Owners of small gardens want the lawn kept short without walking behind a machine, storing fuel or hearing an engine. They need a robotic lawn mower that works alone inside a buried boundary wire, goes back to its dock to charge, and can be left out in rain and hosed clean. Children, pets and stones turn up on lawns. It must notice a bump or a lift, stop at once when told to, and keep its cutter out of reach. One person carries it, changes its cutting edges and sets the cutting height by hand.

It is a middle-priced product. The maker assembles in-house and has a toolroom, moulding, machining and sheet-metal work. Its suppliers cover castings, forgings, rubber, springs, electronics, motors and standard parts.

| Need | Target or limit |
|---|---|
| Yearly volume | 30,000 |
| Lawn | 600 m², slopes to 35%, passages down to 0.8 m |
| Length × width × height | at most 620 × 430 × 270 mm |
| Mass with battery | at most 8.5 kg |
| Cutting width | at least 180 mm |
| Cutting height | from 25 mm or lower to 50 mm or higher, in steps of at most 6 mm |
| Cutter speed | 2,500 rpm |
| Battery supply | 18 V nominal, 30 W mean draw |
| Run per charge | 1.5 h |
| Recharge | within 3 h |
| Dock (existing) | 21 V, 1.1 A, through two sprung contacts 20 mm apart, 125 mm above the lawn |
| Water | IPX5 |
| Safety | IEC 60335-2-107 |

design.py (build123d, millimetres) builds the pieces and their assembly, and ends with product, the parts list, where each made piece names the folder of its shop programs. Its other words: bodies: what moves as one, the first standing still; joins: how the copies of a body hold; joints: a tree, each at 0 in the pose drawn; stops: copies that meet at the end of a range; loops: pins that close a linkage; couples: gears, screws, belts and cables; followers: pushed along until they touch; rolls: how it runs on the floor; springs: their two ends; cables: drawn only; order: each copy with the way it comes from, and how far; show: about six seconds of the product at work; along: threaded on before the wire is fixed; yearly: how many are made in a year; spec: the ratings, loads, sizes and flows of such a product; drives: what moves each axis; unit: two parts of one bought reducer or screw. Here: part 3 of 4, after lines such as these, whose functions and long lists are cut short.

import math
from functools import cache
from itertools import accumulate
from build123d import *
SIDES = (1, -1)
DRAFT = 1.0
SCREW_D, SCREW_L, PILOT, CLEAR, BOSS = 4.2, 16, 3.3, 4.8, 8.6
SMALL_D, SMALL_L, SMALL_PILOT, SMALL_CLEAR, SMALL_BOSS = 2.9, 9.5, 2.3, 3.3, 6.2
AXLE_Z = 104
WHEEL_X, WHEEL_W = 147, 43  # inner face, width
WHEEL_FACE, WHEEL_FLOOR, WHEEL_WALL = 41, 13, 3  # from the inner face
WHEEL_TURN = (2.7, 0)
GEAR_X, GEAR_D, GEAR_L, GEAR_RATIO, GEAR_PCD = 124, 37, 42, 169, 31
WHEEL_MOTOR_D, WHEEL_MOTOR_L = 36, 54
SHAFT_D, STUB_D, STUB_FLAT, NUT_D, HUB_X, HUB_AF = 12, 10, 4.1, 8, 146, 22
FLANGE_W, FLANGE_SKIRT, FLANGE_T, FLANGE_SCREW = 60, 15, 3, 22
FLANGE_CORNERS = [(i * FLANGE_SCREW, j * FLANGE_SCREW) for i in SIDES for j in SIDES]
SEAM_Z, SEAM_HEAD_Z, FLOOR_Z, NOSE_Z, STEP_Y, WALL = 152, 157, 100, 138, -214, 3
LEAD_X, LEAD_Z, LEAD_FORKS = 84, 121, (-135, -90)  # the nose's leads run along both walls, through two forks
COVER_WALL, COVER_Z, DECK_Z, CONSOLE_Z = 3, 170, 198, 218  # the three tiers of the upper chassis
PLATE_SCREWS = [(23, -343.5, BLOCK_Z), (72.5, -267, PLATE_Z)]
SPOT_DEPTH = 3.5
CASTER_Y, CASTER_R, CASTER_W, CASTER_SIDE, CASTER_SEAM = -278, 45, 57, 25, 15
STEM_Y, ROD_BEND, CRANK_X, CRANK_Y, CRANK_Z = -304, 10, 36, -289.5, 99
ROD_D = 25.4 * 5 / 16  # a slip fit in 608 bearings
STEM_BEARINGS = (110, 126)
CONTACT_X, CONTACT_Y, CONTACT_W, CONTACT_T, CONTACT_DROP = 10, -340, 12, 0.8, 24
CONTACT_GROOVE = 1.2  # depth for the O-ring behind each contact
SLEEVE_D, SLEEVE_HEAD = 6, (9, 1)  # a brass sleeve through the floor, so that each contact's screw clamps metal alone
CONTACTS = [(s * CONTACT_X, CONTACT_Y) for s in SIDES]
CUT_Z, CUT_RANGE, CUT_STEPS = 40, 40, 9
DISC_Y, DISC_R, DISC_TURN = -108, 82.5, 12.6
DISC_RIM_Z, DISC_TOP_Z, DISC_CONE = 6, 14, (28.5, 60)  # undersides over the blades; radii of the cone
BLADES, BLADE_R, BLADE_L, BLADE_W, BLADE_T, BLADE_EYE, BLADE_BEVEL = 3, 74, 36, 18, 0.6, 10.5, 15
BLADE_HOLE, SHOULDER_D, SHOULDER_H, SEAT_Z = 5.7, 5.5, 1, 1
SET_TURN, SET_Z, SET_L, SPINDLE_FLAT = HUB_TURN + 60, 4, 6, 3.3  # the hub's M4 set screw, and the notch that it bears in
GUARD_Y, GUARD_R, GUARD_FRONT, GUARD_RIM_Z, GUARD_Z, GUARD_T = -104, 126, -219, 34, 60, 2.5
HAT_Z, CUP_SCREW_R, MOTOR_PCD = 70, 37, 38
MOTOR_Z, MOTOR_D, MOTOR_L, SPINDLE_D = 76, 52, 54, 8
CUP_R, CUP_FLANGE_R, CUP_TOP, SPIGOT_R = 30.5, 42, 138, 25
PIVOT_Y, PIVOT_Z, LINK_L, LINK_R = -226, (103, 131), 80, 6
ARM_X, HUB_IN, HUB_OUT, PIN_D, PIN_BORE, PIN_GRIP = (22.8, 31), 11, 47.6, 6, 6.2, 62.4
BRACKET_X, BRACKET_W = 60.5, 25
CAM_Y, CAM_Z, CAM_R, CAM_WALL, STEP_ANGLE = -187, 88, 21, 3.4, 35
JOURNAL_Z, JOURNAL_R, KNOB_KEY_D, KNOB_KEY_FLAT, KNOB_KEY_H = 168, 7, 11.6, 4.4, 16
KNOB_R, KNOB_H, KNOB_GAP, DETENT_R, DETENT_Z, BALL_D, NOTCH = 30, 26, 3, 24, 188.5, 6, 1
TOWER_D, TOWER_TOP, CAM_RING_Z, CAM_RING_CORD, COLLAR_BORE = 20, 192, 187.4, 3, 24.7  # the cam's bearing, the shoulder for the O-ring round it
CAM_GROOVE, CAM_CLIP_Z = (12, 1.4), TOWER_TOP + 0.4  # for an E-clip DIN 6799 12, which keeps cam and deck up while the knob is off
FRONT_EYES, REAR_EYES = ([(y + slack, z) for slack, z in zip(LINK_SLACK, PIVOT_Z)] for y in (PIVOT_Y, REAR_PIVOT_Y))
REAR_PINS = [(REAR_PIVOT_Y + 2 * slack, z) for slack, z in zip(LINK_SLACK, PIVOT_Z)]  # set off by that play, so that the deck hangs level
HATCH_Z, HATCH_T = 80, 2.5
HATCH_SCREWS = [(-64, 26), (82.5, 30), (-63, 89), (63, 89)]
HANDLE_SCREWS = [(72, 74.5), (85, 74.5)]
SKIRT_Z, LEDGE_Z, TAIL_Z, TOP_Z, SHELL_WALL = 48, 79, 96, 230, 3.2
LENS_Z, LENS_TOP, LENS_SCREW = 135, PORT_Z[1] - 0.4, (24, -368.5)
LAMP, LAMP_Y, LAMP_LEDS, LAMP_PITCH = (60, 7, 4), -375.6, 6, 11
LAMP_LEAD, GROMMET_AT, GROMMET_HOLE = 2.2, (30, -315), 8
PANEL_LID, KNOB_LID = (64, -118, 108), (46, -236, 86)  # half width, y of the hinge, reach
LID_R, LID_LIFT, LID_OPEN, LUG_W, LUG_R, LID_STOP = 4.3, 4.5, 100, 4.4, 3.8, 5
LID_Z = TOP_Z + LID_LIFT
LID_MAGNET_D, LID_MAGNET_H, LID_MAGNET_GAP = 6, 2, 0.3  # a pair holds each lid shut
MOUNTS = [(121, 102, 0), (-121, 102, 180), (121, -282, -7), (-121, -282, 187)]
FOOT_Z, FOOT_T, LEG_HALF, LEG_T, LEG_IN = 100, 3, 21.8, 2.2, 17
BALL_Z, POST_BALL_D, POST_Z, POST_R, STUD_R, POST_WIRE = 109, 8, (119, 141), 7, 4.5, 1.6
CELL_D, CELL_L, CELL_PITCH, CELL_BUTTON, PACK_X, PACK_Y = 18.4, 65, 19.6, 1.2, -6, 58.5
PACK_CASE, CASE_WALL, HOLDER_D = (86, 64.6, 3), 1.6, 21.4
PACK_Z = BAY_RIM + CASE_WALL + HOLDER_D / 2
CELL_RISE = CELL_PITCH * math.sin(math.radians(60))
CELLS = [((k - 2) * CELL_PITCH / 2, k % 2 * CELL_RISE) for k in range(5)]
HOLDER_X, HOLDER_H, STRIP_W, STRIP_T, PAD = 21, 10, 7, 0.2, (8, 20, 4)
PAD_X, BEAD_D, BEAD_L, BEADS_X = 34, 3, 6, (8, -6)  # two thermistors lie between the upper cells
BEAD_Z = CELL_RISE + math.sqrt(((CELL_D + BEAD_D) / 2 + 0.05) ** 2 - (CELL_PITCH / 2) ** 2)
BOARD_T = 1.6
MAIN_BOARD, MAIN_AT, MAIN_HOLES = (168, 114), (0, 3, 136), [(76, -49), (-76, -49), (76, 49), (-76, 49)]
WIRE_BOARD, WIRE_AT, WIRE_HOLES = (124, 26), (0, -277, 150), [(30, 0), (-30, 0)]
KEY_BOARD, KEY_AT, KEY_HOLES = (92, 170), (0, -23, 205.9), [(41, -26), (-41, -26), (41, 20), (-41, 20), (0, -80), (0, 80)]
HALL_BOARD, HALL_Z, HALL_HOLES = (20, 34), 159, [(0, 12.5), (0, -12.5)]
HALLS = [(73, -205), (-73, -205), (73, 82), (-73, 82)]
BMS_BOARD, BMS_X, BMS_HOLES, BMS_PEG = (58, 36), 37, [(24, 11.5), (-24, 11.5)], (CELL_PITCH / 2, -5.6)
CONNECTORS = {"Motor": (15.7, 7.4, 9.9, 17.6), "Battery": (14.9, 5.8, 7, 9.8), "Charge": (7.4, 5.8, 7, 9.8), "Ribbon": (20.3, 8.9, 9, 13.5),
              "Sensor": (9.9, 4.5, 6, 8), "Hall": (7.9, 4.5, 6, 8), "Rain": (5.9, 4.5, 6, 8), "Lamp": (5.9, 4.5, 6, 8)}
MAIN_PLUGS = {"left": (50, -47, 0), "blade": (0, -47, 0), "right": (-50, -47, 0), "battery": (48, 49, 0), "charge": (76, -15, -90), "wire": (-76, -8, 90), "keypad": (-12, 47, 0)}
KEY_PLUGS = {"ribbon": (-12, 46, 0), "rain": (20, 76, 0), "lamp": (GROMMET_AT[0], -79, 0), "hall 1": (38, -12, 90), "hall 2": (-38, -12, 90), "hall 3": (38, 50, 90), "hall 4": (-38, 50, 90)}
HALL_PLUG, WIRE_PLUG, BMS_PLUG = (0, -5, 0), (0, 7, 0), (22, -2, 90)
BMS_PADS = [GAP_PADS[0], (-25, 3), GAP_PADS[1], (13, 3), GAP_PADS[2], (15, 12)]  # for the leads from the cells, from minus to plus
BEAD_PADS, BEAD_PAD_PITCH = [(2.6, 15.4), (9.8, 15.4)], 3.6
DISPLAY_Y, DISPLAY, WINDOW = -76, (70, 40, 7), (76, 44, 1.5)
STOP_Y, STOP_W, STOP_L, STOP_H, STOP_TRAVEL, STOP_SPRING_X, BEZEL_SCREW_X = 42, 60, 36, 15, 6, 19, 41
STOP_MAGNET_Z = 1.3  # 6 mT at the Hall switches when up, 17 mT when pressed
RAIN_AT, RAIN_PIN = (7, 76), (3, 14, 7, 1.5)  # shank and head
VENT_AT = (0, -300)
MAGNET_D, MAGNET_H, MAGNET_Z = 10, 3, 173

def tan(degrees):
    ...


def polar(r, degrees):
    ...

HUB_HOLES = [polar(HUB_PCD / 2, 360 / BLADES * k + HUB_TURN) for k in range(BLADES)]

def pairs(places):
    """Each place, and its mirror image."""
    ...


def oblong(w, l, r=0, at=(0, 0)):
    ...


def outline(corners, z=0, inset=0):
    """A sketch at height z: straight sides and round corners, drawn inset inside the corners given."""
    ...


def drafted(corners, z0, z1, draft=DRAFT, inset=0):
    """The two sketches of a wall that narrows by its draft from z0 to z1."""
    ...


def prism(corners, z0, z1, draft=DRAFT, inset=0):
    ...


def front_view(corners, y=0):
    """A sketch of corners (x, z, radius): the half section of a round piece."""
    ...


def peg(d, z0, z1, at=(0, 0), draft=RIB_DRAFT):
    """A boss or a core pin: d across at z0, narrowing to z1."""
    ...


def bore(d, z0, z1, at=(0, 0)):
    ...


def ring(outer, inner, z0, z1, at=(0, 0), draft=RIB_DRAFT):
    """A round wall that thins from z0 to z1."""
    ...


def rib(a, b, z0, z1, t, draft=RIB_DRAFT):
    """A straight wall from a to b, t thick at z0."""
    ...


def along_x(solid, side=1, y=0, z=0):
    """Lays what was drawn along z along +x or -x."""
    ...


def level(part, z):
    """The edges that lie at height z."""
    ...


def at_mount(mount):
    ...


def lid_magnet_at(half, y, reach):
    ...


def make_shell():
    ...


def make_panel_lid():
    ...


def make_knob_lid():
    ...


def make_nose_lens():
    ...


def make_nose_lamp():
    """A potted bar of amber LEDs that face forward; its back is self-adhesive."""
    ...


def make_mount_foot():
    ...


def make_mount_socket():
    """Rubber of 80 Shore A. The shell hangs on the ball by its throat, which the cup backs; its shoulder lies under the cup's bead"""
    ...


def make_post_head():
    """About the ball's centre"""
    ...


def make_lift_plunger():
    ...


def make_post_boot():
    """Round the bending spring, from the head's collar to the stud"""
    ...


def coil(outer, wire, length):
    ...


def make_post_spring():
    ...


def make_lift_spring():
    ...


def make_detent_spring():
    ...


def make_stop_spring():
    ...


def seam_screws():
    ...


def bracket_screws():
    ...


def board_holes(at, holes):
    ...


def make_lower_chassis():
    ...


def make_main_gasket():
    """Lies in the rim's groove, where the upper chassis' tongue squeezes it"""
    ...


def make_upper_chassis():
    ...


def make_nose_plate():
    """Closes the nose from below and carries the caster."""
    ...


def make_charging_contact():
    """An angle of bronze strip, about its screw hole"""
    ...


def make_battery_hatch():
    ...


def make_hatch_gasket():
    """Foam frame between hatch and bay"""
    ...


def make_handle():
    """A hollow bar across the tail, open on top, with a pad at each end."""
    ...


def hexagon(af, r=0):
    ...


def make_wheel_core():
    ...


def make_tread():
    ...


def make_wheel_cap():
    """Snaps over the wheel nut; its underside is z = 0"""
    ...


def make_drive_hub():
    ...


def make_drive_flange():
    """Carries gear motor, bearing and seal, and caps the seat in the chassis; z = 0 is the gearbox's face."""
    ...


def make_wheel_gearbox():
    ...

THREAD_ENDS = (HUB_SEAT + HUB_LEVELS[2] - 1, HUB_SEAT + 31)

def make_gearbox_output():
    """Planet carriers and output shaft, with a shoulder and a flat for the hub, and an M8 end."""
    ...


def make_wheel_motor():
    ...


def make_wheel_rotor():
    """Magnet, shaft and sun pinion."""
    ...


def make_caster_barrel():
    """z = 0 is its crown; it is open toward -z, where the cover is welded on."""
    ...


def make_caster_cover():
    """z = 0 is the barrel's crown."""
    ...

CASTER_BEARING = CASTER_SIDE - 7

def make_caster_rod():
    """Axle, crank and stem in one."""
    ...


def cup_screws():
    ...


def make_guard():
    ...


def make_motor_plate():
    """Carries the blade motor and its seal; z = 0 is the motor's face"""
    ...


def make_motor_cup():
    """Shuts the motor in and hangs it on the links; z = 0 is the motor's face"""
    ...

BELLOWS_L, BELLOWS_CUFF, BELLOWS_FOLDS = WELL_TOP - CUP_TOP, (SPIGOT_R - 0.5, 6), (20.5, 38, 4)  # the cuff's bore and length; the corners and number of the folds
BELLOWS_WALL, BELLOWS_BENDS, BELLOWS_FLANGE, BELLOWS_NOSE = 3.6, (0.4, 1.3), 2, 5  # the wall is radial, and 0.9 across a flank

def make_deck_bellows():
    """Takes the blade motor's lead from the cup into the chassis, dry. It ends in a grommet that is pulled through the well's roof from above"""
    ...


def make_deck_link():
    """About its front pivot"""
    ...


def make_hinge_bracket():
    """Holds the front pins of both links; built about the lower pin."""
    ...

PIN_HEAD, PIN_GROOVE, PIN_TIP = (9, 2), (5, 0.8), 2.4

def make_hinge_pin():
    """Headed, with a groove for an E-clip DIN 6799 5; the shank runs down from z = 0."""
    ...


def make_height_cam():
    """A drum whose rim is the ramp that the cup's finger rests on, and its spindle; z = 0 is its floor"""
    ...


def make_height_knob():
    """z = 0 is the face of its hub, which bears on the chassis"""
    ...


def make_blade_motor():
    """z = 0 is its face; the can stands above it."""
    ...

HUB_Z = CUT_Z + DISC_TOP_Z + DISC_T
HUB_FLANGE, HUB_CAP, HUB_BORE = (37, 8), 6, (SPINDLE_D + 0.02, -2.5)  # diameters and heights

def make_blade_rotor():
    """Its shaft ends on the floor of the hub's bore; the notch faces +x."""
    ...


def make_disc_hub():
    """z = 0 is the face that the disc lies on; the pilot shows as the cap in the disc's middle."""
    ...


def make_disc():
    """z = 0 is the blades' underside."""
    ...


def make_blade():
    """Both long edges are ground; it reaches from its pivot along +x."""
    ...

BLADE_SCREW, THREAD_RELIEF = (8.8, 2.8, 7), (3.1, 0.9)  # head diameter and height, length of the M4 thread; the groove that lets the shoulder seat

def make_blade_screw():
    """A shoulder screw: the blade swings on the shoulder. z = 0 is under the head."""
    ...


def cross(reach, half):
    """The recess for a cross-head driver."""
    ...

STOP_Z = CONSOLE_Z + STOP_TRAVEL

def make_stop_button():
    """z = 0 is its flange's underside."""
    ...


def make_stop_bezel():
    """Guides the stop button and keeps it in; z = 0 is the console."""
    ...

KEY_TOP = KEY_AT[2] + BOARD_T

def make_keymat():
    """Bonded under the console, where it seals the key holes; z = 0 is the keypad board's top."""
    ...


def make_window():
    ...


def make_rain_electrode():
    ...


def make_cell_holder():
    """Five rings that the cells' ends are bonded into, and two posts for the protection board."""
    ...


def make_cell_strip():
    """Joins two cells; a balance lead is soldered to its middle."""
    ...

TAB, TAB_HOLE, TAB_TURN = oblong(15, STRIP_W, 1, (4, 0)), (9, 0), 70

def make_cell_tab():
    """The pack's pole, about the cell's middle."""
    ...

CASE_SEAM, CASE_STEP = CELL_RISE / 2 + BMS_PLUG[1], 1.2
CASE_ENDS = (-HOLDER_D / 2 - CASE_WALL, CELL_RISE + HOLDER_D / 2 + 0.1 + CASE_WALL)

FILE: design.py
def case_window(end):
    """Half of the opening round the pack's socket."""
    (length, width, *_), way = CONNECTORS["Battery"], math.copysign(1, end)
    return prism(oblong(7, width + 1.5, 0, (PACK_CASE[0] / 2, BMS_PLUG[0])), CASE_SEAM - way * CASE_STEP, CASE_SEAM + way * (length / 2 + 0.3), 3)


def case_half(end):
    """Tray or lid of the pack, about the middle lower cell. A step locates them for welding, and two ribs hold the cell holders."""
    plan, way = oblong(*PACK_CASE), math.copysign(1, end)
    floor = end - way * CASE_WALL
    with BuildPart() as half:
        loft(drafted(plan, CASE_SEAM, end), ruled=True)
        fillet(level(half.part, end), 1.5 * CASE_WALL)
        add(prism(plan, CASE_SEAM, CASE_SEAM + CASE_STEP + 0.1 * way, DRAFT, 1 - 0.03 * way), mode=Mode.ADD if way < 0 else Mode.SUBTRACT)
        loft(drafted(plan, CASE_SEAM + CASE_STEP, floor, DRAFT, CASE_WALL), ruled=True, mode=Mode.SUBTRACT)
        fillet(level(half.part, floor), CASE_WALL / 2)
        add([rib((s * (HOLDER_X - 0.7), -26), (s * (HOLDER_X - 0.7), 26), floor + way * 0.5, floor - way * 1.3, 1) for s in SIDES])
        add(case_window(end), mode=Mode.SUBTRACT)
    return half.part


def make_pack_tray():
    return case_half(CASE_ENDS[0])


def make_pack_lid():
    return case_half(CASE_ENDS[1])


def make_battery_pad():
    with BuildPart() as pad:
        extrude(outline(oblong(*PAD[:2], 2)), PAD[2])
    return pad.part


def bare_board(size, holes, d, wire_holes=()):
    with BuildPart() as board:
        extrude(outline(oblong(*size, 2)), BOARD_T)
        add([bore(d, -1, 3, p) for p in holes] + [bore(1.4, -1, 3, p) for p in wire_holes], mode=Mode.SUBTRACT)
    return board.part


def make_main_board():
    return bare_board(MAIN_BOARD, MAIN_HOLES, 4.5)


def make_wire_sensor_board():
    return bare_board(WIRE_BOARD, WIRE_HOLES, 3.2)


def make_keypad_board():
    return bare_board(KEY_BOARD, KEY_HOLES, 3.2)


def make_hall_board():
    return bare_board(HALL_BOARD, HALL_HOLES, 3.2)


def make_protection_board():
    return bare_board(BMS_BOARD, BMS_HOLES, 3.2, (BMS_PADS[0], BMS_PADS[-1]))


# Standard parts

def pan_screw(d, length, head, high, tip):
    with BuildPart() as screw:
        revolve(front_view([(0, high), (head * 0.31, high), (head / 2, high * 0.55, high * 0.5), (head / 2, 0), (d / 2, 0), (d / 2, tip - length), (max(d / 2 - tip * 0.9, d / 10), -length), (0, -length)]), Axis.Z)
        extrude(outline(cross(head * 0.27, d / 8), high), high * 0.6, dir=(0, 0, -1), mode=Mode.SUBTRACT)
    return screw.part


def make_housing_screw():
    return pan_screw(SCREW_D, SCREW_L, 8, 3.5, 3.4)


def make_small_screw():
    return pan_screw(SMALL_D, SMALL_L, 5.5, 2.4, 2.3)


def make_m4_screw():
    return pan_screw(4, 8, 8, 3.1, 0.5)


def make_m3_screw():
    return pan_screw(3, 8, 5.6, 2.4, 0.4)


def make_contact_screw():
    return pan_screw(3, 12, 5.6, 2.4, 0.4)


def make_contact_sleeve():
    with BuildPart() as limiter:
        add([bore(SLEEVE_D, 0, WALL), bore(SLEEVE_HEAD[0], WALL, WALL + SLEEVE_HEAD[1])])
        Hole(1.6, 10)
    return limiter.part


def make_set_screw():
    with BuildPart() as screw:
        revolve(front_view([(0, 0), (2, 0), (2, 0.45 - SET_L), (1.55, -SET_L), (0, -SET_L)]), Axis.Z)
        extrude(outline(hexagon(2)), 2.3, dir=(0, 0, -1), mode=Mode.SUBTRACT)
    return screw.part


def nut(d, af, high, collar):
    with BuildPart() as body:
        extrude(outline(hexagon(af)), high)
        add(peg(af * 0.94, high, high + collar, draft=18))
        Hole(d / 2, 20)
    return body.part


def make_contact_nut():
    return nut(3, 5.5, 2.4, 1.6)


def make_wheel_nut():
    return nut(NUT_D, 13, 6.8, 2.4)


def sleeve(outer, inner, length):
    return coil(outer, (outer - inner) / 2, length)


def make_wheel_washer():
    return sleeve(24, 8.4, 2)


def make_caster_bearing_inner():
    return sleeve(12.5, 8, 7)


def make_caster_bearing_outer():
    return sleeve(22, 12.6, 7)


def make_wheel_bearing_inner():
    return sleeve(14.9, SHAFT_D, 5)


def make_wheel_bearing_outer():
    return sleeve(21, 15, 5)


def make_blade_insert():
    with BuildPart() as insert:
        add(ring(5, 4, 0, -6, draft=0))
    return insert.part


def shaft_seal(shaft, outer, width):
    """Its air side lies on z = 0."""
    r, room = shaft / 2, (outer - shaft) / 2
    case = [(0.93, 0), (1, 0.1), (1, 0.9), (0.93, 1), (0.76, 1), (0.72, 0.95), (0.72, 0.28)]
    lip = [(0.3, 0.28), (0.25, 0.42), (0.3, 0.56), (0.4, 0.66), (0.36, 0.88), (0.3, 0.95), (0.23, 0.95), (0, 0.72), (0.205, 0.28), (0.22, 0)]
    with BuildPart() as seal:
        revolve(front_view([(r + a * room, b * width) for a, b in case] + [(r + a * width, b * width) for a, b in lip]), Axis.Z)
    return seal.part


def make_wheel_seal():
    return shaft_seal(SHAFT_D, 22, 7)


def make_spindle_seal():
    return shaft_seal(SPINDLE_D, 22, 7)


def o_ring(inner, cord=2):
    with BuildPart() as seal:
        Torus((inner + cord) / 2, cord / 2)
    return seal.part


def make_flange_o_ring():
    return o_ring(39)


def make_cup_o_ring():
    return o_ring(60)


def make_contact_o_ring():
    return o_ring(6, 1.5)


def make_cam_o_ring():
    return o_ring(TOWER_D - 1, CAM_RING_CORD)


def e_clip(groove, outer, thickness):
    """Open toward +x."""
    with BuildPart() as clip:
        with BuildSketch():
            Circle(outer / 2)
            Circle(groove / 2, mode=Mode.SUBTRACT)
            with Locations((outer / 2, 0)):
                Rectangle(outer, 0.82 * groove, mode=Mode.SUBTRACT)
        extrude(amount=thickness)
    return clip.part


def make_pin_clip():
    return e_clip(PIN_GROOVE[0], 11, 0.7)


def make_cam_clip():
    return e_clip(CAM_GROOVE[0], 23, 1.3)


def make_lamp_grommet():
    """z = 0 is the panel's outer face."""
    way, neck, t = LAMP_LEAD / 2, GROMMET_HOLE / 2 + 0.45, COVER_WALL
    with BuildPart() as grommet:
        revolve(front_view([(way, 3), (way + 1.4, 3), (neck + 2, 1.2), (neck + 2, 0), (neck, 0), (neck, -t), (neck + 0.4, -t), (neck + 0.4, -t - 0.5), (way + 1.4, -t - 2), (way, -t - 2)]), Axis.Z)
    return grommet.part


def make_axle_cap():
    with BuildPart() as cap:
        revolve(front_view([(ROD_D / 2 - 0.03, 1.3), (7.6, 0.25), (7.6, 2.2), (4, 5.9, 5), (0, 5.9), (0, 6.3), (4.2, 6.3, 5.4), (8, 2.4), (8, 0), (7.3, 0), (ROD_D / 2 - 0.03, 1)]), Axis.Z)
    return cap.part


def make_lid_pin():
    with BuildPart() as pin:
        add(bore(3, 0, 12))
        chamfer(pin.edges().filter_by(GeomType.CIRCLE), 0.3)
    return pin.part


def make_magnet():
    with BuildPart() as magnet:
        add(bore(MAGNET_D, 0, MAGNET_H))
    return magnet.part


def make_lid_magnet():
    with BuildPart() as magnet:
        add(bore(LID_MAGNET_D, 0, LID_MAGNET_H))
    return magnet.part


TIE_W, TIE_T, TIE_HEAD, TIE_Z = 3.6, 1.2, (6.4, 6.2, 4.6), 2  # strap, head, and the strap's middle from the bellows' end


def make_bellows_tie():
    """Cable tie 3.6 x 300, drawn shut round a cuff that lies along y, with its tail cut flush."""
    r, (long, _, high) = BELLOWS_CUFF[0] + BELLOWS_WALL - 0.2, TIE_HEAD
    with BuildPart() as tie:
        with Locations((-r - TIE_T / 2, 0, -r - high / 2)):
            Box(*TIE_HEAD)
            fillet(tie.edges().filter_by(Axis.Z), long / 5)
            fillet(tie.faces().sort_by(Axis.Z)[0].edges(), TIE_T / 3)
            Box(TIE_T * 2, TIE_W + 0.6, high, mode=Mode.SUBTRACT)
            Box(TIE_T, TIE_W, high)
        with BuildSketch(Plane.XZ):
            for size, mode in ((r + TIE_T, Mode.ADD), (r, Mode.SUBTRACT)):
                Circle(size, mode=mode)
                Rectangle(size, size, align=Align.MAX, mode=mode)
        extrude(amount=TIE_W / 2, both=True)
    return tie.part


def make_detent_ball():
    with BuildPart() as ball:
        Sphere(BALL_D / 2)
    return ball.part


def make_cell():
    with BuildPart() as cell:
        add(bore(CELL_D, 0, CELL_L - CELL_BUTTON))
        chamfer(cell.edges().filter_by(GeomType.CIRCLE), 0.4)
        add(bore(6.6, CELL_L - 2, CELL_L))
    return cell.part


def make_cell_ring():
    """Lies round the plus button, between the can's rim and the strip."""
    return sleeve(CELL_D - 0.8, 9, 0.3)


def make_thermistor():
    with BuildPart() as bead:
        add(bore(BEAD_D, -BEAD_L / 2, BEAD_L / 2))
        fillet(bead.edges().filter_by(GeomType.CIRCLE), BEAD_D / 3)
    return bead.part


TERMINAL_T, TERMINAL_Z = 0.75, NOSE_Z + WALL + SLEEVE_HEAD[1]


def make_ring_terminal():
    """The wire leaves along +x."""
    with BuildPart() as terminal:
        add([bore(5.7, 0, TERMINAL_T), prism(oblong(5, 2.8, 0, (2.5, 0)), 0, TERMINAL_T, 0), along_x(ring(3.3, 1.8, 4.2, 9, draft=0), 1, 0, 1.7)])
        Hole(1.6, 5)
    return terminal.part


def make_display():
    w, l, h = DISPLAY
    with BuildPart() as display:
        extrude(outline(oblong(w, l, 1)), h - 1.1)
        extrude(outline(oblong(w - 2, l - 2), h - 1.1), 1.1)
    return display.part


def make_vent():
    with BuildPart() as vent:
        add(bore(12, 0, 0.4))
    return vent.part


def connector(kind, part):
    """A shrouded header or its plug; a rib on the plug and a slot in the shroud let it in one way only. z = 0 is the board."""
    length, width, high, mated = CONNECTORS[kind]
    grip = 0.04 * (part == "plug")
    with BuildPart() as nose:
        extrude(outline(oblong(length - 1.2 + grip, width - 1.2), 1.5), high - 1.5)
        extrude(outline(oblong(1.6, 1, 0, (0, width / 2 - 0.5)), 2.5), high - 2.5)
    with BuildPart() as housing:
        if part == "socket":
            extrude(outline(oblong(length, width)), high)
            add(nose.part, mode=Mode.SUBTRACT)
        else:
            extrude(outline(oblong(length, width - 0.6), high), mated - high)
            add(nose.part)
    return housing.part


def make_socket(kind):
    return connector(kind, "socket")


def make_plug(kind):
    return connector(kind, "plug")


# Where the copies go

OVER = Rot(180, 0, 0)
DECK, DISC = Pos(0, DISC_Y), Pos(0, DISC_Y, CUT_Z) * Rot(0, 0, DISC_TURN)
BLADE_AT = [(x, y + DISC_Y, CUT_Z) for x, y in (polar(BLADE_R, DISC_TURN + 360 / BLADES * k) for k in range(BLADES))]
BALL_AT = (0, CAM_Y + DETENT_R, DECK_Z + KNOB_GAP + NOTCH - BALL_D / 2)


def sideways(side, x, y=0, z=AXLE_Z):
    """A place that far out on one side, with its z pointing outward."""
    return Pos(side * x, y, z) * Rot(0, side * 90, 0)


def drive_places(x):
    return [sideways(s, x) for s in SIDES]


def wheel_places(x):
    return [sideways(s, x) * Rot(0, 0, turn) for s, turn in zip(SIDES, WHEEL_TURN)]


def pack_end(side, x):
    """A place at one end of the battery: its y points up, its z outward."""
    return Location(Plane((PACK_X + side * x, PACK_Y, PACK_Z), x_dir=(0, side, 0), z_dir=(side, 0, 0)))


def strip_place(k):
    """Strip k joins cells k and k + 1, at alternate ends."""
    side, (a, low), (b, high) = SIDES[k % 2], CELLS[k], CELLS[k + 1]
    return pack_end(side, CELL_L / 2) * Pos(side * (a + b) / 2, CELL_RISE / 2) * Rot(0, 0, math.degrees(math.atan2(high - low, side * (b - a))))

def pin_places():
    front = [sideways(s, BRACKET_X + BRACKET_W / 2, PIVOT_Y, z) for s in SIDES for z in PIVOT_Z]
    return front + [sideways(1, PIN_GRIP / 2, y, z) for y, z in REAR_PINS]


def cell_places():
    return [Pos(PACK_X, 0) * sideways(SIDES[k % 2], -CELL_L / 2, PACK_Y + y, PACK_Z + z) for k, (y, z) in enumerate(CELLS)]


def caster_bearing_places():
    return [Pos(0, STEM_Y, z) for z in STEM_BEARINGS] + [sideways(s, CASTER_BEARING, CASTER_Y, CASTER_R) for s in SIDES]


def from_below(places, z):
    return [Pos(*p[:2], z) * OVER for p in places]


def on_board(board, place):
    return board * Pos(*place[:2], BOARD_T) * Rot(0, 0, place[2])


def on_main(name):
    return on_board(Pos(*MAIN_AT), MAIN_PLUGS[name])


def under_keypad(name):
    x, y, turn = KEY_PLUGS[name]
    return Pos(*KEY_AT) * Pos(x, y) * Rot(0, 0, turn) * OVER


TERMINAL_TURN, BMS_AT = 50, pack_end(1, BMS_X) * Pos(0, CELL_RISE / 2)
SOCKETS = {"Motor": [on_main(name) for name in ("left", "right", "blade")], "Battery": [on_main("battery"), on_board(BMS_AT, BMS_PLUG)], "Charge": [on_main("charge")],
           "Ribbon": [on_main("keypad"), under_keypad("ribbon")], "Sensor": [on_main("wire"), on_board(Pos(*WIRE_AT), WIRE_PLUG)], "Rain": [under_keypad("rain")], "Lamp": [under_keypad("lamp")],
           "Hall": [*(under_keypad(f"hall {k}") for k in range(1, 5)), *(on_board(at, HALL_PLUG) for at in from_below(HALLS, HALL_Z))]}

if __name__ == "__main__":
    sockets, plugs = ({kind: make(kind) for kind in CONNECTORS} for make in (make_socket, make_plug))
    screw, small, m4, m3 = make_housing_screw(), make_small_screw(), make_m4_screw(), make_m3_screw()
    core, tread, cap, hub, flange = make_wheel_core(), make_tread(), make_wheel_cap(), make_drive_hub(), make_drive_flange()
    gearbox, output, motor, rotor = make_wheel_gearbox(), make_gearbox_output(), make_wheel_motor(), make_wheel_rotor()
    wheel_inner, wheel_outer, wheel_seal, flange_ring = make_wheel_bearing_inner(), make_wheel_bearing_outer(), make_wheel_seal(), make_flange_o_ring()
    washer, wheel_nut, axle_cap = make_wheel_washer(), make_wheel_nut(), make_axle_cap()
    caster_inner, caster_outer = make_caster_bearing_inner(), make_caster_bearing_outer()
    link, bracket, pin, clip = make_deck_link(), make_hinge_bracket(), make_hinge_pin(), make_pin_clip()
    blade, blade_screw, insert = make_blade(), make_blade_screw(), make_blade_insert()
    foot, socket, head, post_spring, boot = make_mount_foot(), make_mount_socket(), make_post_head(), make_post_spring(), make_post_boot()
    plunger, lift_spring, magnet, lid_pin, stop_spring = make_lift_plunger(), make_lift_spring(), make_magnet(), make_lid_pin(), make_stop_spring()
    cell, holder, strip, tab, pad = make_cell(), make_cell_holder(), make_cell_strip(), make_cell_tab(), make_battery_pad()
    contact, terminal, contact_nut, electrode, hall = make_charging_contact(), make_ring_terminal(), make_contact_nut(), make_rain_electrode(), make_hall_board()
    contact_screw, contact_ring, contact_sleeve, lid_magnet = make_contact_screw(), make_contact_o_ring(), make_contact_sleeve(), make_lid_magnet()
    cell_ring, thermistor = make_cell_ring(), make_thermistor()
    assembly = Compound(children=[
        make_lower_chassis(),  # Lower chassis-1
        make_upper_chassis(),  # Upper chassis-1
        make_main_gasket(),  # Main gasket-1
        *[Pos(x, y, SEAM_HEAD_Z) * screw for x, y, _ in seam_screws()],  # Seam screw
        make_nose_plate(),  # Nose plate-1
        *[Pos(x, y, z + SPOT_DEPTH) * OVER * screw for x, y, z in pairs(PLATE_SCREWS)],  # Nose plate screw
        make_battery_hatch(),  # Battery hatch-1
        Pos(0, 0, HATCH_Z + HATCH_T) * make_hatch_gasket(),  # Hatch gasket-1
        *[at * screw for at in from_below(HATCH_SCREWS, HATCH_Z + SPOT_DEPTH)],  # Hatch screw
        make_handle(),  # Handle-1
        *[at * screw for at in from_below(pairs(HANDLE_SCREWS), FLOOR_Z - 3)],  # Handle screw
        *[at * flange for at in drive_places(GEAR_X)],  # Drive flange
        *[at * flange_ring for at in drive_places(GEAR_X + 0.75)],  # Flange O-ring
        *[at * Pos(*corner) * screw for at in drive_places(GEAR_X + FLANGE_T) for corner in FLANGE_CORNERS],  # Flange screw
        *[at * gearbox for at in drive_places(GEAR_X)],  # Wheel gearbox
        *[at * output for at in wheel_places(GEAR_X)],  # Gearbox output
        *[at * motor for at in drive_places(GEAR_X - GEAR_L)],  # Wheel motor stator
        *[at * rotor for at in drive_places(GEAR_X - GEAR_L)],  # Wheel motor rotor
        *[at * Pos(*polar(GEAR_PCD / 2, 90 * k)) * m3 for at in drive_places(GEAR_X + FLANGE_T) for k in range(4)],  # Gearbox screw, thread lock
        *[at * wheel_outer for at in drive_places(GEAR_X + FLANGE_T)],  # Wheel bearing outer ring
        *[at * wheel_inner for at in drive_places(GEAR_X + FLANGE_T)],  # Wheel bearing inner ring
        *[at * OVER * wheel_seal for at in drive_places(GEAR_X + FLANGE_T + 12.5)],  # Wheel shaft seal
        *[at * hub for at in wheel_places(HUB_X)],  # Drive hub
        *[at * core for at in wheel_places(WHEEL_X)],  # Wheel core
        *[at * tread for at in wheel_places(WHEEL_X)],  # Tread
        *[at * washer for at in wheel_places(WHEEL_X + WHEEL_FLOOR + WHEEL_WALL)],  # Wheel washer
        *[at * wheel_nut for at in wheel_places(WHEEL_X + WHEEL_FLOOR + WHEEL_WALL + 2)],  # Wheel nut
        *[at * cap for at in wheel_places(WHEEL_X + WHEEL_FACE)],  # Wheel cap
        make_caster_rod(),  # Caster rod-1
        sideways(1, 0, CASTER_Y, CASTER_R) * make_caster_barrel(),  # Caster barrel-1
        sideways(-1, 0, CASTER_Y, CASTER_R) * make_caster_cover(),  # Caster cover-1
        *[at * caster_outer for at in caster_bearing_places()],  # Caster bearing outer ring
        *[at * caster_inner for at in caster_bearing_places()],  # Caster bearing inner ring
        *[at * axle_cap for at in (Pos(0, STEM_Y, STEM_BEARINGS[1] + 7.3), sideways(-1, CASTER_SIDE + 0.3, CASTER_Y, CASTER_R))],  # Axle cap
        *[Pos(s * BRACKET_X, PIVOT_Y, PIVOT_Z[0]) * bracket for s in SIDES],  # Hinge bracket
        *[at * screw for at in from_below(bracket_screws(), NOSE_Z - 3)],  # Bracket screw
        *[Pos(0, *eye) * link for eye in FRONT_EYES],  # Deck link
        *[at * pin for at in pin_places()],  # Hinge pin
        *[at * Pos(0, 0, -PIN_GRIP - 0.75) * Rot(0, 0, -90 * math.copysign(1, at.position.X)) * clip for at in pin_places()],  # Pin clip
        DECK * Pos(0, 0, MOTOR_Z) * make_motor_cup(),  # Motor cup-1
        DECK * Pos(0, 0, MOTOR_Z) * make_motor_plate(),  # Motor plate-1
        DECK * Pos(0, 0, MOTOR_Z - 0.75) * make_cup_o_ring(),  # Cup O-ring-1
        DECK * Pos(0, 0, MOTOR_Z - 8.2) * make_spindle_seal(),  # Spindle seal-1
        DECK * Pos(0, 0, MOTOR_Z) * make_blade_motor(),  # Blade motor stator-1
        DECK * Pos(0, 0, MOTOR_Z) * Rot(0, 0, DISC_TURN + SET_TURN) * make_blade_rotor(),  # Blade motor rotor-1
        *[DECK * at * m4 for at in from_below([polar(MOTOR_PCD / 2, 90 * k) for k in range(4)], HAT_Z + GUARD_T)],  # Motor screw, thread lock
        make_guard(),  # Guard-1
        *[DECK * at * screw for at in from_below(cup_screws(), HAT_Z)],  # Guard screw
        DECK * Pos(0, 0, CUP_TOP) * make_deck_bellows(),  # Deck bellows-1
        DECK * Pos(0, 0, CUP_TOP + TIE_Z) * Rot(-90, 0, 0) * make_bellows_tie(),  # Bellows tie-1
        DISC * Pos(0, 0, HUB_Z - CUT_Z) * make_disc_hub(),  # Disc hub-1
        DISC * Rot(0, 0, SET_TURN) * sideways(1, SPINDLE_FLAT + SET_L, 0, HUB_Z - CUT_Z + SET_Z) * make_set_screw(),  # Hub set screw, thread lock-1
        DISC * make_disc(),  # Cutting disc-1
        *[DISC * at * m4 for at in from_below(HUB_HOLES, DISC_TOP_Z)],  # Disc screw, thread lock
        *[at * insert for at in from_below(BLADE_AT, CUT_Z + SEAT_Z)],  # Blade insert
        *[at * blade_screw for at in from_below(BLADE_AT, CUT_Z)],  # Blade screw, thread lock
        *[Pos(*at) * Rot(0, 0, 90) * blade for at in BLADE_AT],  # Blade
        Pos(0, CAM_Y, CAM_Z) * make_height_cam(),  # Height cam-1
        Pos(0, CAM_Y, CAM_RING_Z + CAM_RING_CORD / 2) * make_cam_o_ring(),  # Cam O-ring-1
        Pos(0, CAM_Y, CAM_CLIP_Z + 0.05) * make_cam_clip(),  # Cam clip-1
        Pos(0, CAM_Y, DECK_Z) * make_height_knob(),  # Height knob-1
        Pos(0, CAM_Y, DECK_Z + KNOB_KEY_H + 3) * screw,  # Knob screw-1
        Pos(*BALL_AT) * make_detent_ball(),  # Detent ball-1
        Pos(*BALL_AT[:2], DETENT_Z) * make_detent_spring(),  # Detent spring-1
        make_shell(),  # Shell-1
        Pos(0, PANEL_LID[1], LID_Z) * make_panel_lid(),  # Panel lid-1
        Pos(0, KNOB_LID[1], LID_Z) * make_knob_lid(),  # Knob lid-1
        *[sideways(s, w + LUG_W - 11.7, y, LID_Z) * lid_pin for w, y, _ in (PANEL_LID, KNOB_LID) for s in SIDES],  # Lid pin
        *[Pos(*lid_magnet_at(*sizes), z) * lid_magnet for z in (TOP_Z - LID_MAGNET_H, TOP_Z + LID_MAGNET_GAP) for sizes in (PANEL_LID, KNOB_LID)],  # Lid magnet
        make_nose_lens(),  # Nose lens-1
        Pos(0, LAMP_Y, LENS_Z + 2) * make_nose_lamp(),  # Nose lamp-1
        Pos(*GROMMET_AT, COVER_Z) * make_lamp_grommet(),  # Lamp grommet-1
        *[at * small for at in from_below(pairs([LENS_SCREW]), LENS_Z)],  # Lens screw
        *[Pos(*at, MAGNET_Z) * magnet for at in HALLS],  # Shell magnet
        *[at_mount(m) * Pos(0, 0, FOOT_Z) * foot for m in MOUNTS],  # Mount foot
        *[Pos(x, y, FOOT_Z + FOOT_T) * socket for x, y, _ in MOUNTS],  # Mount socket
        *[Pos(x, y, BALL_Z) * head for x, y, _ in MOUNTS],  # Post head
        *[Pos(x, y, POST_Z[0]) * post_spring for x, y, _ in MOUNTS],  # Post spring
        *[Pos(x, y, POST_Z[0] - 3) * boot for x, y, _ in MOUNTS],  # Post boot
        *[Pos(x, y, POST_Z[1]) * plunger for x, y, _ in MOUNTS[2:]],  # Lift plunger
        *[Pos(x, y, POST_Z[1] + 2.5) * lift_spring for x, y, _ in MOUNTS[2:]],  # Lift spring
        Pos(0, STOP_Y, STOP_Z) * make_stop_button(),  # Stop button-1
        Pos(0, STOP_Y, STOP_Z + STOP_MAGNET_Z) * magnet,  # Stop magnet-1
        *[Pos(s * STOP_SPRING_X, STOP_Y, CONSOLE_Z) * stop_spring for s in SIDES],  # Stop spring
        Pos(0, STOP_Y, CONSOLE_Z) * make_stop_bezel(),  # Stop bezel-1
        *[Pos(s * BEZEL_SCREW_X, STOP_Y, CONSOLE_Z + 2.5) * small for s in SIDES],  # Bezel screw
        Pos(0, 0, KEY_TOP) * make_keymat(),  # Keymat-1
        Pos(0, DISPLAY_Y, CONSOLE_Z) * make_window(),  # Display window-1
        Pos(0, DISPLAY_Y, KEY_TOP) * make_display(),  # Display-1
        *[Pos(*at, CONSOLE_Z) * electrode for at in pairs([RAIN_AT])],  # Rain electrode
        Pos(*VENT_AT, COVER_Z) * make_vent(),  # Membrane vent-1
        Pos(*MAIN_AT) * make_main_board(),  # Main board-1
        *[Pos(*at, MAIN_AT[2] + BOARD_T) * screw for at in board_holes(MAIN_AT, MAIN_HOLES)],  # Main board screw
        Pos(*WIRE_AT) * make_wire_sensor_board(),  # Wire sensor board-1
        *[Pos(*at, WIRE_AT[2] + BOARD_T) * small for at in board_holes(WIRE_AT, WIRE_HOLES)],  # Wire board screw
        Pos(*KEY_AT) * make_keypad_board(),  # Keypad board-1
        *[at * small for at in from_below(board_holes(KEY_AT, KEY_HOLES), KEY_AT[2])],  # Keypad screw
        *[at * hall for at in from_below(HALLS, HALL_Z)],  # Hall board
        *[at * small for place in HALLS for at in from_below(board_holes(place, HALL_HOLES), HALL_Z - BOARD_T)],  # Hall board screw
        *[Pos(*at, NOSE_Z) * contact for at in CONTACTS],  # Charging contact
        *[Pos(*at, NOSE_Z + CONTACT_GROOVE / 2) * contact_ring for at in CONTACTS],  # Contact O-ring
        *[at * contact_screw for at in from_below(CONTACTS, NOSE_Z - CONTACT_T)],  # Contact screw
        *[Pos(*at, NOSE_Z) * contact_sleeve for at in CONTACTS],  # Contact sleeve
        *[Pos(*at, TERMINAL_Z) * Rot(0, 0, TERMINAL_TURN) * terminal for at in CONTACTS],  # Ring terminal
        *[Pos(*at, TERMINAL_Z + TERMINAL_T) * contact_nut for at in CONTACTS],  # Contact nut
        *[at * cell for at in cell_places()],  # Cell
        *[at * Pos(0, 0, CELL_L - CELL_BUTTON) * cell_ring for at in cell_places()],  # Cell insulating ring
        *[pack_end(1, x) * Pos(0, BEAD_Z) * thermistor for x in BEADS_X],  # Cell thermistor
        *[pack_end(s, HOLDER_X) * holder for s in SIDES],  # Cell holder
        *[strip_place(k) * strip for k in range(len(CELLS) - 1)],  # Cell strip
        *[pack_end(s, CELL_L / 2) * Pos(*CELLS[-1]) * Rot(0, 0, TAB_TURN) * tab for s in SIDES],  # Cell tab
        BMS_AT * make_protection_board(),  # Protection board-1
        *[BMS_AT * Pos(x, y, BOARD_T) * small for x, y in BMS_HOLES],  # Protection board screw
        Pos(PACK_X, PACK_Y, PACK_Z) * make_pack_tray(),  # Pack tray-1
        Pos(PACK_X, PACK_Y, PACK_Z) * make_pack_lid(),  # Pack lid-1
        *[Pos(PACK_X + s * PAD_X, PACK_Y, PACK_Z + CASE_ENDS[1]) * pad for s in SIDES],  # Battery pad
        *[at * sockets["Motor"] for at in SOCKETS["Motor"]],  # Motor socket
        *[at * plugs["Motor"] for at in SOCKETS["Motor"]],  # Motor plug
        *[at * sockets["Battery"] for at in SOCKETS["Battery"]],  # Battery socket
        *[at * plugs["Battery"] for at in SOCKETS["Battery"]],  # Battery plug
        *[at * sockets["Charge"] for at in SOCKETS["Charge"]],  # Charge socket
        *[at * plugs["Charge"] for at in SOCKETS["Charge"]],  # Charge plug
        *[at * sockets["Ribbon"] for at in SOCKETS["Ribbon"]],  # Ribbon socket
        *[at * plugs["Ribbon"] for at in SOCKETS["Ribbon"]],  # Ribbon plug
        *[at * sockets["Sensor"] for at in SOCKETS["Sensor"]],  # Sensor socket
        *[at * plugs["Sensor"] for at in SOCKETS["Sensor"]],  # Sensor plug
        *[at * sockets["Hall"] for at in SOCKETS["Hall"]],  # Hall socket
        *[at * plugs["Hall"] for at in SOCKETS["Hall"]],  # Hall plug
        *[at * sockets["Rain"] for at in SOCKETS["Rain"]],  # Rain socket
        *[at * plugs["Rain"] for at in SOCKETS["Rain"]],  # Rain plug
        *[at * sockets["Lamp"] for at in SOCKETS["Lamp"]],  # Lamp socket
        *[at * plugs["Lamp"] for at in SOCKETS["Lamp"]],  # Lamp plug
    ])


def copies(name, *numbers):
    """Names of a piece's copies: the first so many, or from one number to another."""
    return [f"{name}-{k}" for k in range(numbers[0] if numbers[1:] else 1, numbers[-1] + 1)]


def made(folder, material, finish="black plastic", **more):
    return {"folder": folder, "material": material, "finish": finish, **more}


def bought(name, **more):
    return {"bought": name, **more}


def tapped(d, pitch, pcd, depth):
    return [{"male": False, "d": d, "pitch": pitch, "from": [*polar(pcd / 2, 90 * k), 0], "to": [*polar(pcd / 2, 90 * k), depth]} for k in range(4)]


def sealing_screw(d, pitch, length, grams):
    """Its hole lies inside a seal; the O-ring in the groove under its head is not drawn"""
    return bought(f"sealing screw M{d} x {length}, pan head, with O-ring, stainless steel", material="stainless steel", finish="stainless steel", grams=grams,
                  threads=[{"male": True, "d": d, "pitch": pitch, "from": [0, 0, 0], "to": [0, 0, -length]}])


def put(names, way=None, travel=60, **more):
    return {"put": [names] if isinstance(names, str) else names, **({"from": way, "travel": travel} if way else {}), **more}


def joint(name, kind, on, moves, at, axis, span=None, **more):
    return {"name": name, "type": kind, "on": on, "moves": moves, "at": list(at), "axis": axis, **({"range": span} if span else {}), **more}


X, Y, UP, DOWN = [1, 0, 0], [0, 1, 0], [0, 0, 1], [0, 0, -1]
SIDE_NAMES = ("left", "right")
WHEEL_UNIT = "brushless planetary gear motor 36 mm, 18 V 20 W, 169:1 gearbox, with Hall encoder"
BLADE_UNIT = "brushless motor 52 mm, 18 V 50 W, 2500 rpm, with Hall encoder"
HOUSING_SCREW, SMALL_SCREW = bought(f"TAPPING {SCREW_D}x{SCREW_L}", finish="stainless steel"), bought(f"TAPPING {SMALL_D}x{SMALL_L}", finish="stainless steel")
CONNECTOR_NAMES = {"Motor": ("Micro-Fit 3.0 8-way 5 A", "black plastic", 1.3), "Battery": ("JST XH 5-way 2 x 3 A", "white plastic", 0.5), "Charge": ("JST XH 2-way 3 A", "white plastic", 0.25),
                   "Ribbon": ("IDC 2.54 10-way 1 A", "black plastic", 1.3), "Sensor": ("JST PH 4-way 2 A", "white plastic", 0.25), "Hall": ("JST PH 3-way 2 A", "white plastic", 0.2), "Rain": ("JST PH 2-way 2 A", "white plastic", 0.15),
                   "Lamp": ("JST PH 2-way 2 A", "white plastic", 0.15)}
BOARD_SOCKETS = {"Main board-1": [*copies("Motor socket", 3), "Battery socket-1", "Charge socket-1", "Ribbon socket-1", "Sensor socket-1"], "Wire sensor board-1": ["Sensor socket-2"],
                 "Keypad board-1": ["Ribbon socket-2", "Rain socket-1", "Lamp socket-1", *copies("Hall socket", 4)], "Protection board-1": ["Battery socket-2"], **{f"Hall board-{k}": [f"Hall socket-{k + 4}"] for k in range(1, 5)}}
HUB_THREADS = [*(([*p, 0], [*p, HUB_FLANGE[1]]) for p in HUB_HOLES), [[*polar(d / 2, SET_TURN), SET_Z] for d in (HUB_FLANGE[0], SPINDLE_D)]]
POST_BASES = ["chassis", "chassis", "plunger 1", "plunger 2"]
PLUNGERS_DOWN = {"lift 1": 0, "lift 2": 0}


def fitted(board, way, *more):
    """A board as it comes from soldering."""
    return {"group": board, "steps": [put(board), put(BOARD_SOCKETS[board], way, 20), *more]}


def plug_in(board, way):
    return put([socket.replace("socket", "plug") for socket in BOARD_SOCKETS[board]], way, 15)


def drive_unit_steps(k, s):
    """The bearing is pressed into the bare flange, which lies on the anvil. The shaft slides through it, so no force passes the gears or the balls; the seal follows over a sleeve."""
    out, inward = [s, 0, 0], [-s, 0, 0]
    return [put(f"Drive flange-{k}"), put([f"Wheel bearing outer ring-{k}", f"Wheel bearing inner ring-{k}"], out),
            put([f"{n}-{k}" for n in ("Wheel gearbox", "Gearbox output", "Wheel motor stator", "Wheel motor rotor")], inward, 80), put(copies("Gearbox screw, thread lock", 4 * k - 3, 4 * k), out, 30),
            put(f"Wheel shaft seal-{k}", out), put(f"Flange O-ring-{k}", inward, 110)]


def wheel_steps(k, s):
    out = [s, 0, 0]
    return [put(f"Drive hub-{k}", out), {"group": f"wheel {k}", "steps": [put(f"Wheel core-{k}"), put(f"Tread-{k}", in_place="poured")]}, put(f"@wheel {k}", out),
            put(f"Wheel washer-{k}", out), put(f"Wheel nut-{k}", out), put(f"Wheel cap-{k}", out)]


def lead(d, *corners, finish="black rubber", start="chassis"):
    """A cable along straight runs, bent at each corner to three and a half diameters."""
    points = [Vector(c) for c in corners]
    ways = [(b - a).normalized() for a, b in zip(points, points[1:])]
    legs = [3.5 * d * tan(a.get_angle(b) / 2) for a, b in zip(ways, ways[1:])]
    through = [(points[0], ways[0])]
    for corner, leg, before, after in zip(points[1:], legs, ways, ways[1:]):
        through += [stop for stop in ((corner - before * leg, before), (corner + after * leg, after)) if (stop[0] - through[-1][0]).length > 0.5]
    through += [(points[-1], ways[-1])] * ((points[-1] - through[-1][0]).length > 0.01)
    return {"d": d, "finish": finish, "through": [["chassis" if k else start, [round(v, 2) for v in at], [round(v, 3) for v in way]] for k, (at, way) in enumerate(through)]}


def cores(count, *corners):
    """A bundle of single wires between two upright plugs."""
    steps, last = [0.7 * (k - (count - 1) / 2) for k in range(count)], len(corners) - 1
    return [lead(0.9, *(Vector(c) + Vector(step, step, step * (0 < j < last)) for j, c in enumerate(corners)), finish=f"{colour} plastic") for step, colour in zip(steps, ("red", "white", "black", "grey"))]


def out_of(kind, k, run, pin=0):
    """The first two points of a lead: on the plug's back, so far along its row, and straight out from there."""
    return [(SOCKETS[kind][k - 1] * Pos(pin, 0, CONNECTORS[kind][3] + z)).position for z in (0, run)]


def into(kind, k, run, pin=0):
    return out_of(kind, k, run, pin)[::-1]


def in_pack(y, z, x):
    """A point of the pack: across it, over its lower cells, and along it."""
    return PACK_X + x, PACK_Y + y, PACK_Z + z


def motor_lead(k, s):
    over, plug = into("Motor", k, 14.5)
    x, y = plug.X, plug.Y - 29
    return lead(4, (s * (GEAR_X - GEAR_L - WHEEL_MOTOR_L), -4, 115), (s * 13, -4, 115), (s * 13, -33, 121), (x, -48, 121), (x, y, 121), (x, y, over.Z), over, plug)


def hall_lead(k):
    (x, y), (under, plug) = HALLS[k - 1], into("Hall", k, 7)
    start, low = out_of("Hall", k + 4, 6)
    foot = (math.copysign(50.5, x), low.Y) if y < 0 else (math.copysign(34, x), y - 4)
    inward = [(math.copysign(48, x), -70, under.Z)] if y < 0 else []
    return cores(3, start, low, (*foot, low.Z), (*foot, under.Z), *inward, under, plug)


def battery_wire(d, pin, y, finish):
    """Its high loop pays out 50 mm, so that the pack can be drawn from its bay and unplugged."""
    start, out = out_of("Battery", 2, 3.55 * d, pin)
    over, plug = into("Battery", 1, 36 + pin / 2, pin)
    return lead(d, start, out, (out.X, y, out.Z), (out.X, y, over.Z), over, plug, finish=finish)


def charge_wire(k, s):
    (x, y), (dx, dy), z = CONTACTS[k - 1], polar(1, TERMINAL_TURN), TERMINAL_Z + 1.7
    (over, plug), side = into("Charge", 1, 7, -1.25 * s), 1.1 * s
    return lead(1.8, (x + 9 * dx, y + 9 * dy, z), (x + 15 * dx, y + 15 * dy, z), (x + 27 * dx, y + 27 * dy, 153), (66 + side, -302 - side, 153), (82 + side, -262, 148), (LEAD_X + side, -207, 146),
                (LEAD_X + side, -192, LEAD_Z), (LEAD_X + side, -70, LEAD_Z), (92 + side, -50, 130), (92 + side, plug.Y, 130), (92 + side, plug.Y, over.Z), over, plug, finish="red plastic" if s > 0 else "black plastic")


def near_tap(d, start, pad, finish):
    """From a strip at the board's end of the pack to the board's back."""
    return lead(d, in_pack(*start, CELL_L / 2 + STRIP_T + d / 2), in_pack(pad[0], pad[1] + CELL_RISE / 2, BMS_X - d / 2), finish=finish)


def far_tap(d, start, gap, finish):
    """From a strip at the far end, between the cells, to the board's back."""
    end = -CELL_L / 2 - STRIP_T
    return lead(d, in_pack(*start, end), in_pack(*start, end - 3.6 * d), in_pack(*gap, end - 3.6 * d), in_pack(*gap, BMS_X), finish=finish)


def bead_wire(k, s):
    """One of a thermistor's two wires, over the cell holder to the board's back."""
    (y, z), end, side, high = BEAD_PADS[k], BEADS_X[k] + BEAD_L / 2, 0.35 * s, BEAD_Z + 2.6 + 0.9 * k
    return lead(0.5, in_pack(side, BEAD_Z, end), in_pack(side, high, end + 4), in_pack(side, high, CELL_L / 2), in_pack(y + s * BEAD_PAD_PITCH / 2, z + CELL_RISE / 2, BMS_X - 0.25), finish="black plastic")


def lamp_lead():
    """Its arch under the hood lets the shell float and lift, and the lamp be drawn out through the port."""
    (x, y), (under, plug) = GROMMET_AT, into("Lamp", 1, 8)
    return lead(LAMP_LEAD, (12, LAMP_Y, LENS_Z + 2 + LAMP[2]), (12, LAMP_Y, 147), (12, -366, 160), (12, -355, 175), (12, -335, 191), (x, y, 191), (x, y, 157), (x, -251, 157), (x, -243, 165),
                (x, -243, under.Z - 7), (x, -236, under.Z), under, plug, start="shell")


def tab_eye(s):
    across, up = polar(TAB_HOLE[0], TAB_TURN)
    return s * (CELLS[-1][0] + across), up


product = {
    "name": "Robotic lawn mower",
    "yearly": 30000,
    "pieces": {
        "Lower chassis": made("lower_chassis", "PP-GF30"), "Upper chassis": made("upper_chassis", "PC-ABS"), "Main gasket": made("main_gasket", "silicone", "grey rubber"),
        "Nose plate": made("nose_plate", "PP-GF30"), "Battery hatch": made("battery_hatch", "PP-GF30"), "Hatch gasket": made("hatch_gasket", "foam", "black rubber"), "Handle": made("handle", "PP-GF30"),
        **{name: HOUSING_SCREW for name in ("Seam screw", "Nose plate screw", "Hatch screw", "Handle screw", "Flange screw", "Bracket screw", "Guard screw", "Knob screw", "Main board screw")},
        **{name: SMALL_SCREW for name in ("Lens screw", "Bezel screw", "Wire board screw", "Keypad screw", "Hall board screw", "Protection board screw")},
        "Drive flange": made("drive_flange", "PA6-GF30"), "Flange O-ring": bought("ORING 39x2"), "Gearbox screw, thread lock": sealing_screw(3, 0.5, 8, 0.8),
        "Wheel gearbox": bought(WHEEL_UNIT, material="steel", finish="zinc steel", grams=130, threads=tapped(3, 0.5, GEAR_PCD, -7)),
        "Gearbox output": bought(WHEEL_UNIT, material="steel", finish="steel", grams=110, threads=[{"male": True, "d": NUT_D, "pitch": 1.25, "from": [0, 0, THREAD_ENDS[1]], "to": [0, 0, THREAD_ENDS[0]]}]),
        "Wheel motor stator": bought(WHEEL_UNIT, material="steel", finish="zinc steel", grams=170), "Wheel motor rotor": bought(WHEEL_UNIT, material="steel", finish="steel", grams=55),
        "Wheel bearing outer ring": bought("BEARING 6801"), "Wheel bearing inner ring": bought("BEARING 6801"),
        "Wheel shaft seal": bought("rotary shaft seal 12 x 22 x 7, type AS, nbr", material="rubber", finish="black rubber", grams=4.1),
        "Drive hub": made("drive_hub", "sintered stainless steel", "stainless steel"), "Wheel core": made("wheel_core", "PP"), "Tread": made("tread", "TPE", "black rubber"),
        "Wheel washer": bought("large washer ISO7093 M8, 24 x 2, stainless steel", material="stainless steel", finish="stainless steel", grams=6.2),
        "Wheel nut": bought("ISO7040 M8", finish="stainless steel"), "Wheel cap": made("wheel_cap", "ASA"),
        "Caster rod": made("caster_rod", "stainless steel 304", "stainless steel"), "Caster barrel": made("caster_barrel", "PP"), "Caster cover": made("caster_cover", "PP"),
        **{f"Caster bearing {part} ring": bought("sealed ball bearing 608-2RS, 8 x 22 x 7", material="steel", finish="steel", grams=grams) for part, grams in (("outer", 8.5), ("inner", 3.5))},
        "Axle cap": bought("push-on axle cap 5/16 in, domed, stainless steel", material="stainless steel", finish="stainless steel", grams=1.5),
        "Hinge bracket": made("hinge_bracket", "PA6-GF30"), "Deck link": made("deck_link", "PA6-GF30"), "Hinge pin": made("hinge_pin", "stainless steel 304", "stainless steel"), "Pin clip": bought("DIN6799 5", finish="stainless steel"),
        "Motor cup": made("motor_cup", "PA6-GF30"), "Motor plate": made("motor_plate", "PA6-GF30"), "Cup O-ring": bought("ORING 60x2"),
        "Spindle seal": bought("rotary shaft seal 8 x 22 x 7, type A, nbr", material="rubber", finish="black rubber", grams=5.1),
        "Blade motor stator": bought(BLADE_UNIT, material="steel", finish="zinc steel", grams=330, threads=tapped(4, 0.7, MOTOR_PCD, 7)),
        "Blade motor rotor": bought(BLADE_UNIT, material="steel", finish="steel", grams=130), "Motor screw, thread lock": sealing_screw(4, 0.7, 8, 1.7),
        "Guard": made("guard", "PP-GF30"), "Deck bellows": made("deck_bellows", "rubber EPDM", "black rubber"),
        "Bellows tie": bought("cable tie 3.6 x 300, nylon, 180 N", material="pa66", finish="black plastic", grams=1.2, flexible=True), "Hub set screw, thread lock": bought(f"ISO4026 M4x{SET_L}", finish="stainless steel"),
        "Disc hub": made("disc_hub", "aluminium 6061-T6", "black anodised", threads=[{"male": False, "d": 4, "pitch": 0.7, "from": start, "to": end} for start, end in HUB_THREADS]),
        "Cutting disc": made("disc", "PA6-GF30"), "Disc screw, thread lock": bought("ISO7045 M4x8", finish="stainless steel"), "Blade insert": bought("INSERT M4x6"),
        "Blade screw, thread lock": made("blade_screw", "stainless steel 304", "stainless steel", threads=[{"male": True, "d": 4, "pitch": 0.7, "from": [0, 0, -SHOULDER_H - BLADE_SCREW[2]], "to": [0, 0, -SHOULDER_H - THREAD_RELIEF[1]]}]),
        "Blade": made("blade", "stainless steel 420", "stainless steel"),

        "Height cam": made("height_cam", "acetal (POM)"), "Cam O-ring": bought("ORING 19x3"), "Cam clip": bought("DIN6799 12", finish="stainless steel"), "Height knob": made("height_knob", "ASA"), "Detent ball": bought("BALL 6", finish="stainless steel"),
        "Detent spring": made("detent_spring", "stainless steel 304", "stainless steel"),
        "Shell": made("shell", "ASA"), "Panel lid": made("panel_lid", "ASA"), "Knob lid": made("knob_lid", "ASA"), "Lid magnet": bought(f"MAGNET {LID_MAGNET_D}x{LID_MAGNET_H}"),
        "Lid pin": bought("grooved pin ISO 8741 3 x 12, stainless steel", material="stainless steel", finish="stainless steel", grams=0.7),  # its ridges stand to 3.2 in the lug; drawn plain
        "Nose lens": made("nose_lens", "PC", "clear"), "Shell magnet": bought("MAGNET 10x3"),
        "Nose lamp": bought("LED light bar 60 mm, amber, 5 V 0.3 W, potted IP67, self-adhesive, with lead", material="PC", finish="#e0962e plastic", grams=2.2),
        "Lamp grommet": bought("sealing grommet for an 8 mm hole, 2.2 mm cable, 3 mm panel, EPDM", material="rubber", finish="black rubber", grams=0.5),
        "Mount foot": made("mount_foot", "acetal (POM)"), "Mount socket": made("mount_socket", "rubber EPDM", "black rubber"), "Post head": made("post_head", "PA6"),
        "Post spring": made("post_spring", "stainless steel 304", "stainless steel", flexible=True), "Post boot": made("post_boot", "rubber EPDM", "black rubber"),
        "Lift plunger": made("lift_plunger", "acetal (POM)"), "Lift spring": made("lift_spring", "stainless steel 304", "stainless steel"),
        "Stop button": made("stop_button", "ASA", "red plastic"), "Stop magnet": bought("MAGNET 10x3"), "Stop spring": made("stop_spring", "stainless steel 304", "stainless steel"),
        "Stop bezel": made("stop_bezel", "ASA"), "Keymat": made("keymat", "TPE", "grey rubber"), "Display window": made("window", "PC", "clear"),
        "Display": bought("LCD module 128 x 64, I2C, 3.3 V, with backlight", material="glass", finish="#8a9a7b plastic", grams=22),
        "Rain electrode": made("rain_electrode", "stainless steel 304", "stainless steel"), "Membrane vent": bought("adhesive membrane vent 12 mm, polyester-backed", material="PET", finish="white plastic", grams=0.1),
        **{name: made(name.lower().replace(" ", "_"), "FR4", "green plastic") for name in ("Main board", "Wire sensor board", "Keypad board", "Hall board", "Protection board")},
        "Charging contact": made("charging_contact", "phosphor bronze", "nickel"), "Contact screw": sealing_screw(3, 0.5, 12, 1), "Contact O-ring": bought("ORING 6x1.5"), "Contact nut": bought("ISO10511 M3", finish="stainless steel"),
        "Contact sleeve": bought("headed compression limiter M3, 6 x 3, head 9 x 1, knurled, tinned brass", material="brass", finish="tin", grams=1),
        "Ring terminal": bought("crimp ring terminal M3, bare, 0.5-1.5 mm2", material="copper, tinned", finish="tin", grams=0.4),
        "Cell": bought("lithium-ion cell 18650, 3.6 V 3.0 Ah, steel can", material="mild steel", finish="nickel", grams=47), "Cell holder": made("cell_holder", "PC-ABS V0"), "Cell strip": made("cell_strip", "steel DC01", "nickel"), "Cell tab": made("cell_tab", "steel DC01", "nickel"),
        "Cell insulating ring": bought("insulating ring for 18650 cells, fishpaper, self-adhesive", material="card", finish="#4f7a66 plastic", grams=0.06),
        "Cell thermistor": bought("NTC thermistor 10k, epoxy bead 3 x 6, with leads", material="epoxy", finish="black plastic", grams=0.1),
        "Pack tray": made("pack_tray", "PC-ABS V0"), "Pack lid": made("pack_lid", "PC-ABS V0"), "Battery pad": made("battery_pad", "foam", "black rubber"),
        **{f"{kind} {part}": bought(f"{name} {part}, keyed", material="PA6", finish=finish, grams=grams) for kind, (name, finish, grams) in CONNECTOR_NAMES.items() for part in ("socket", "plug")},
    },
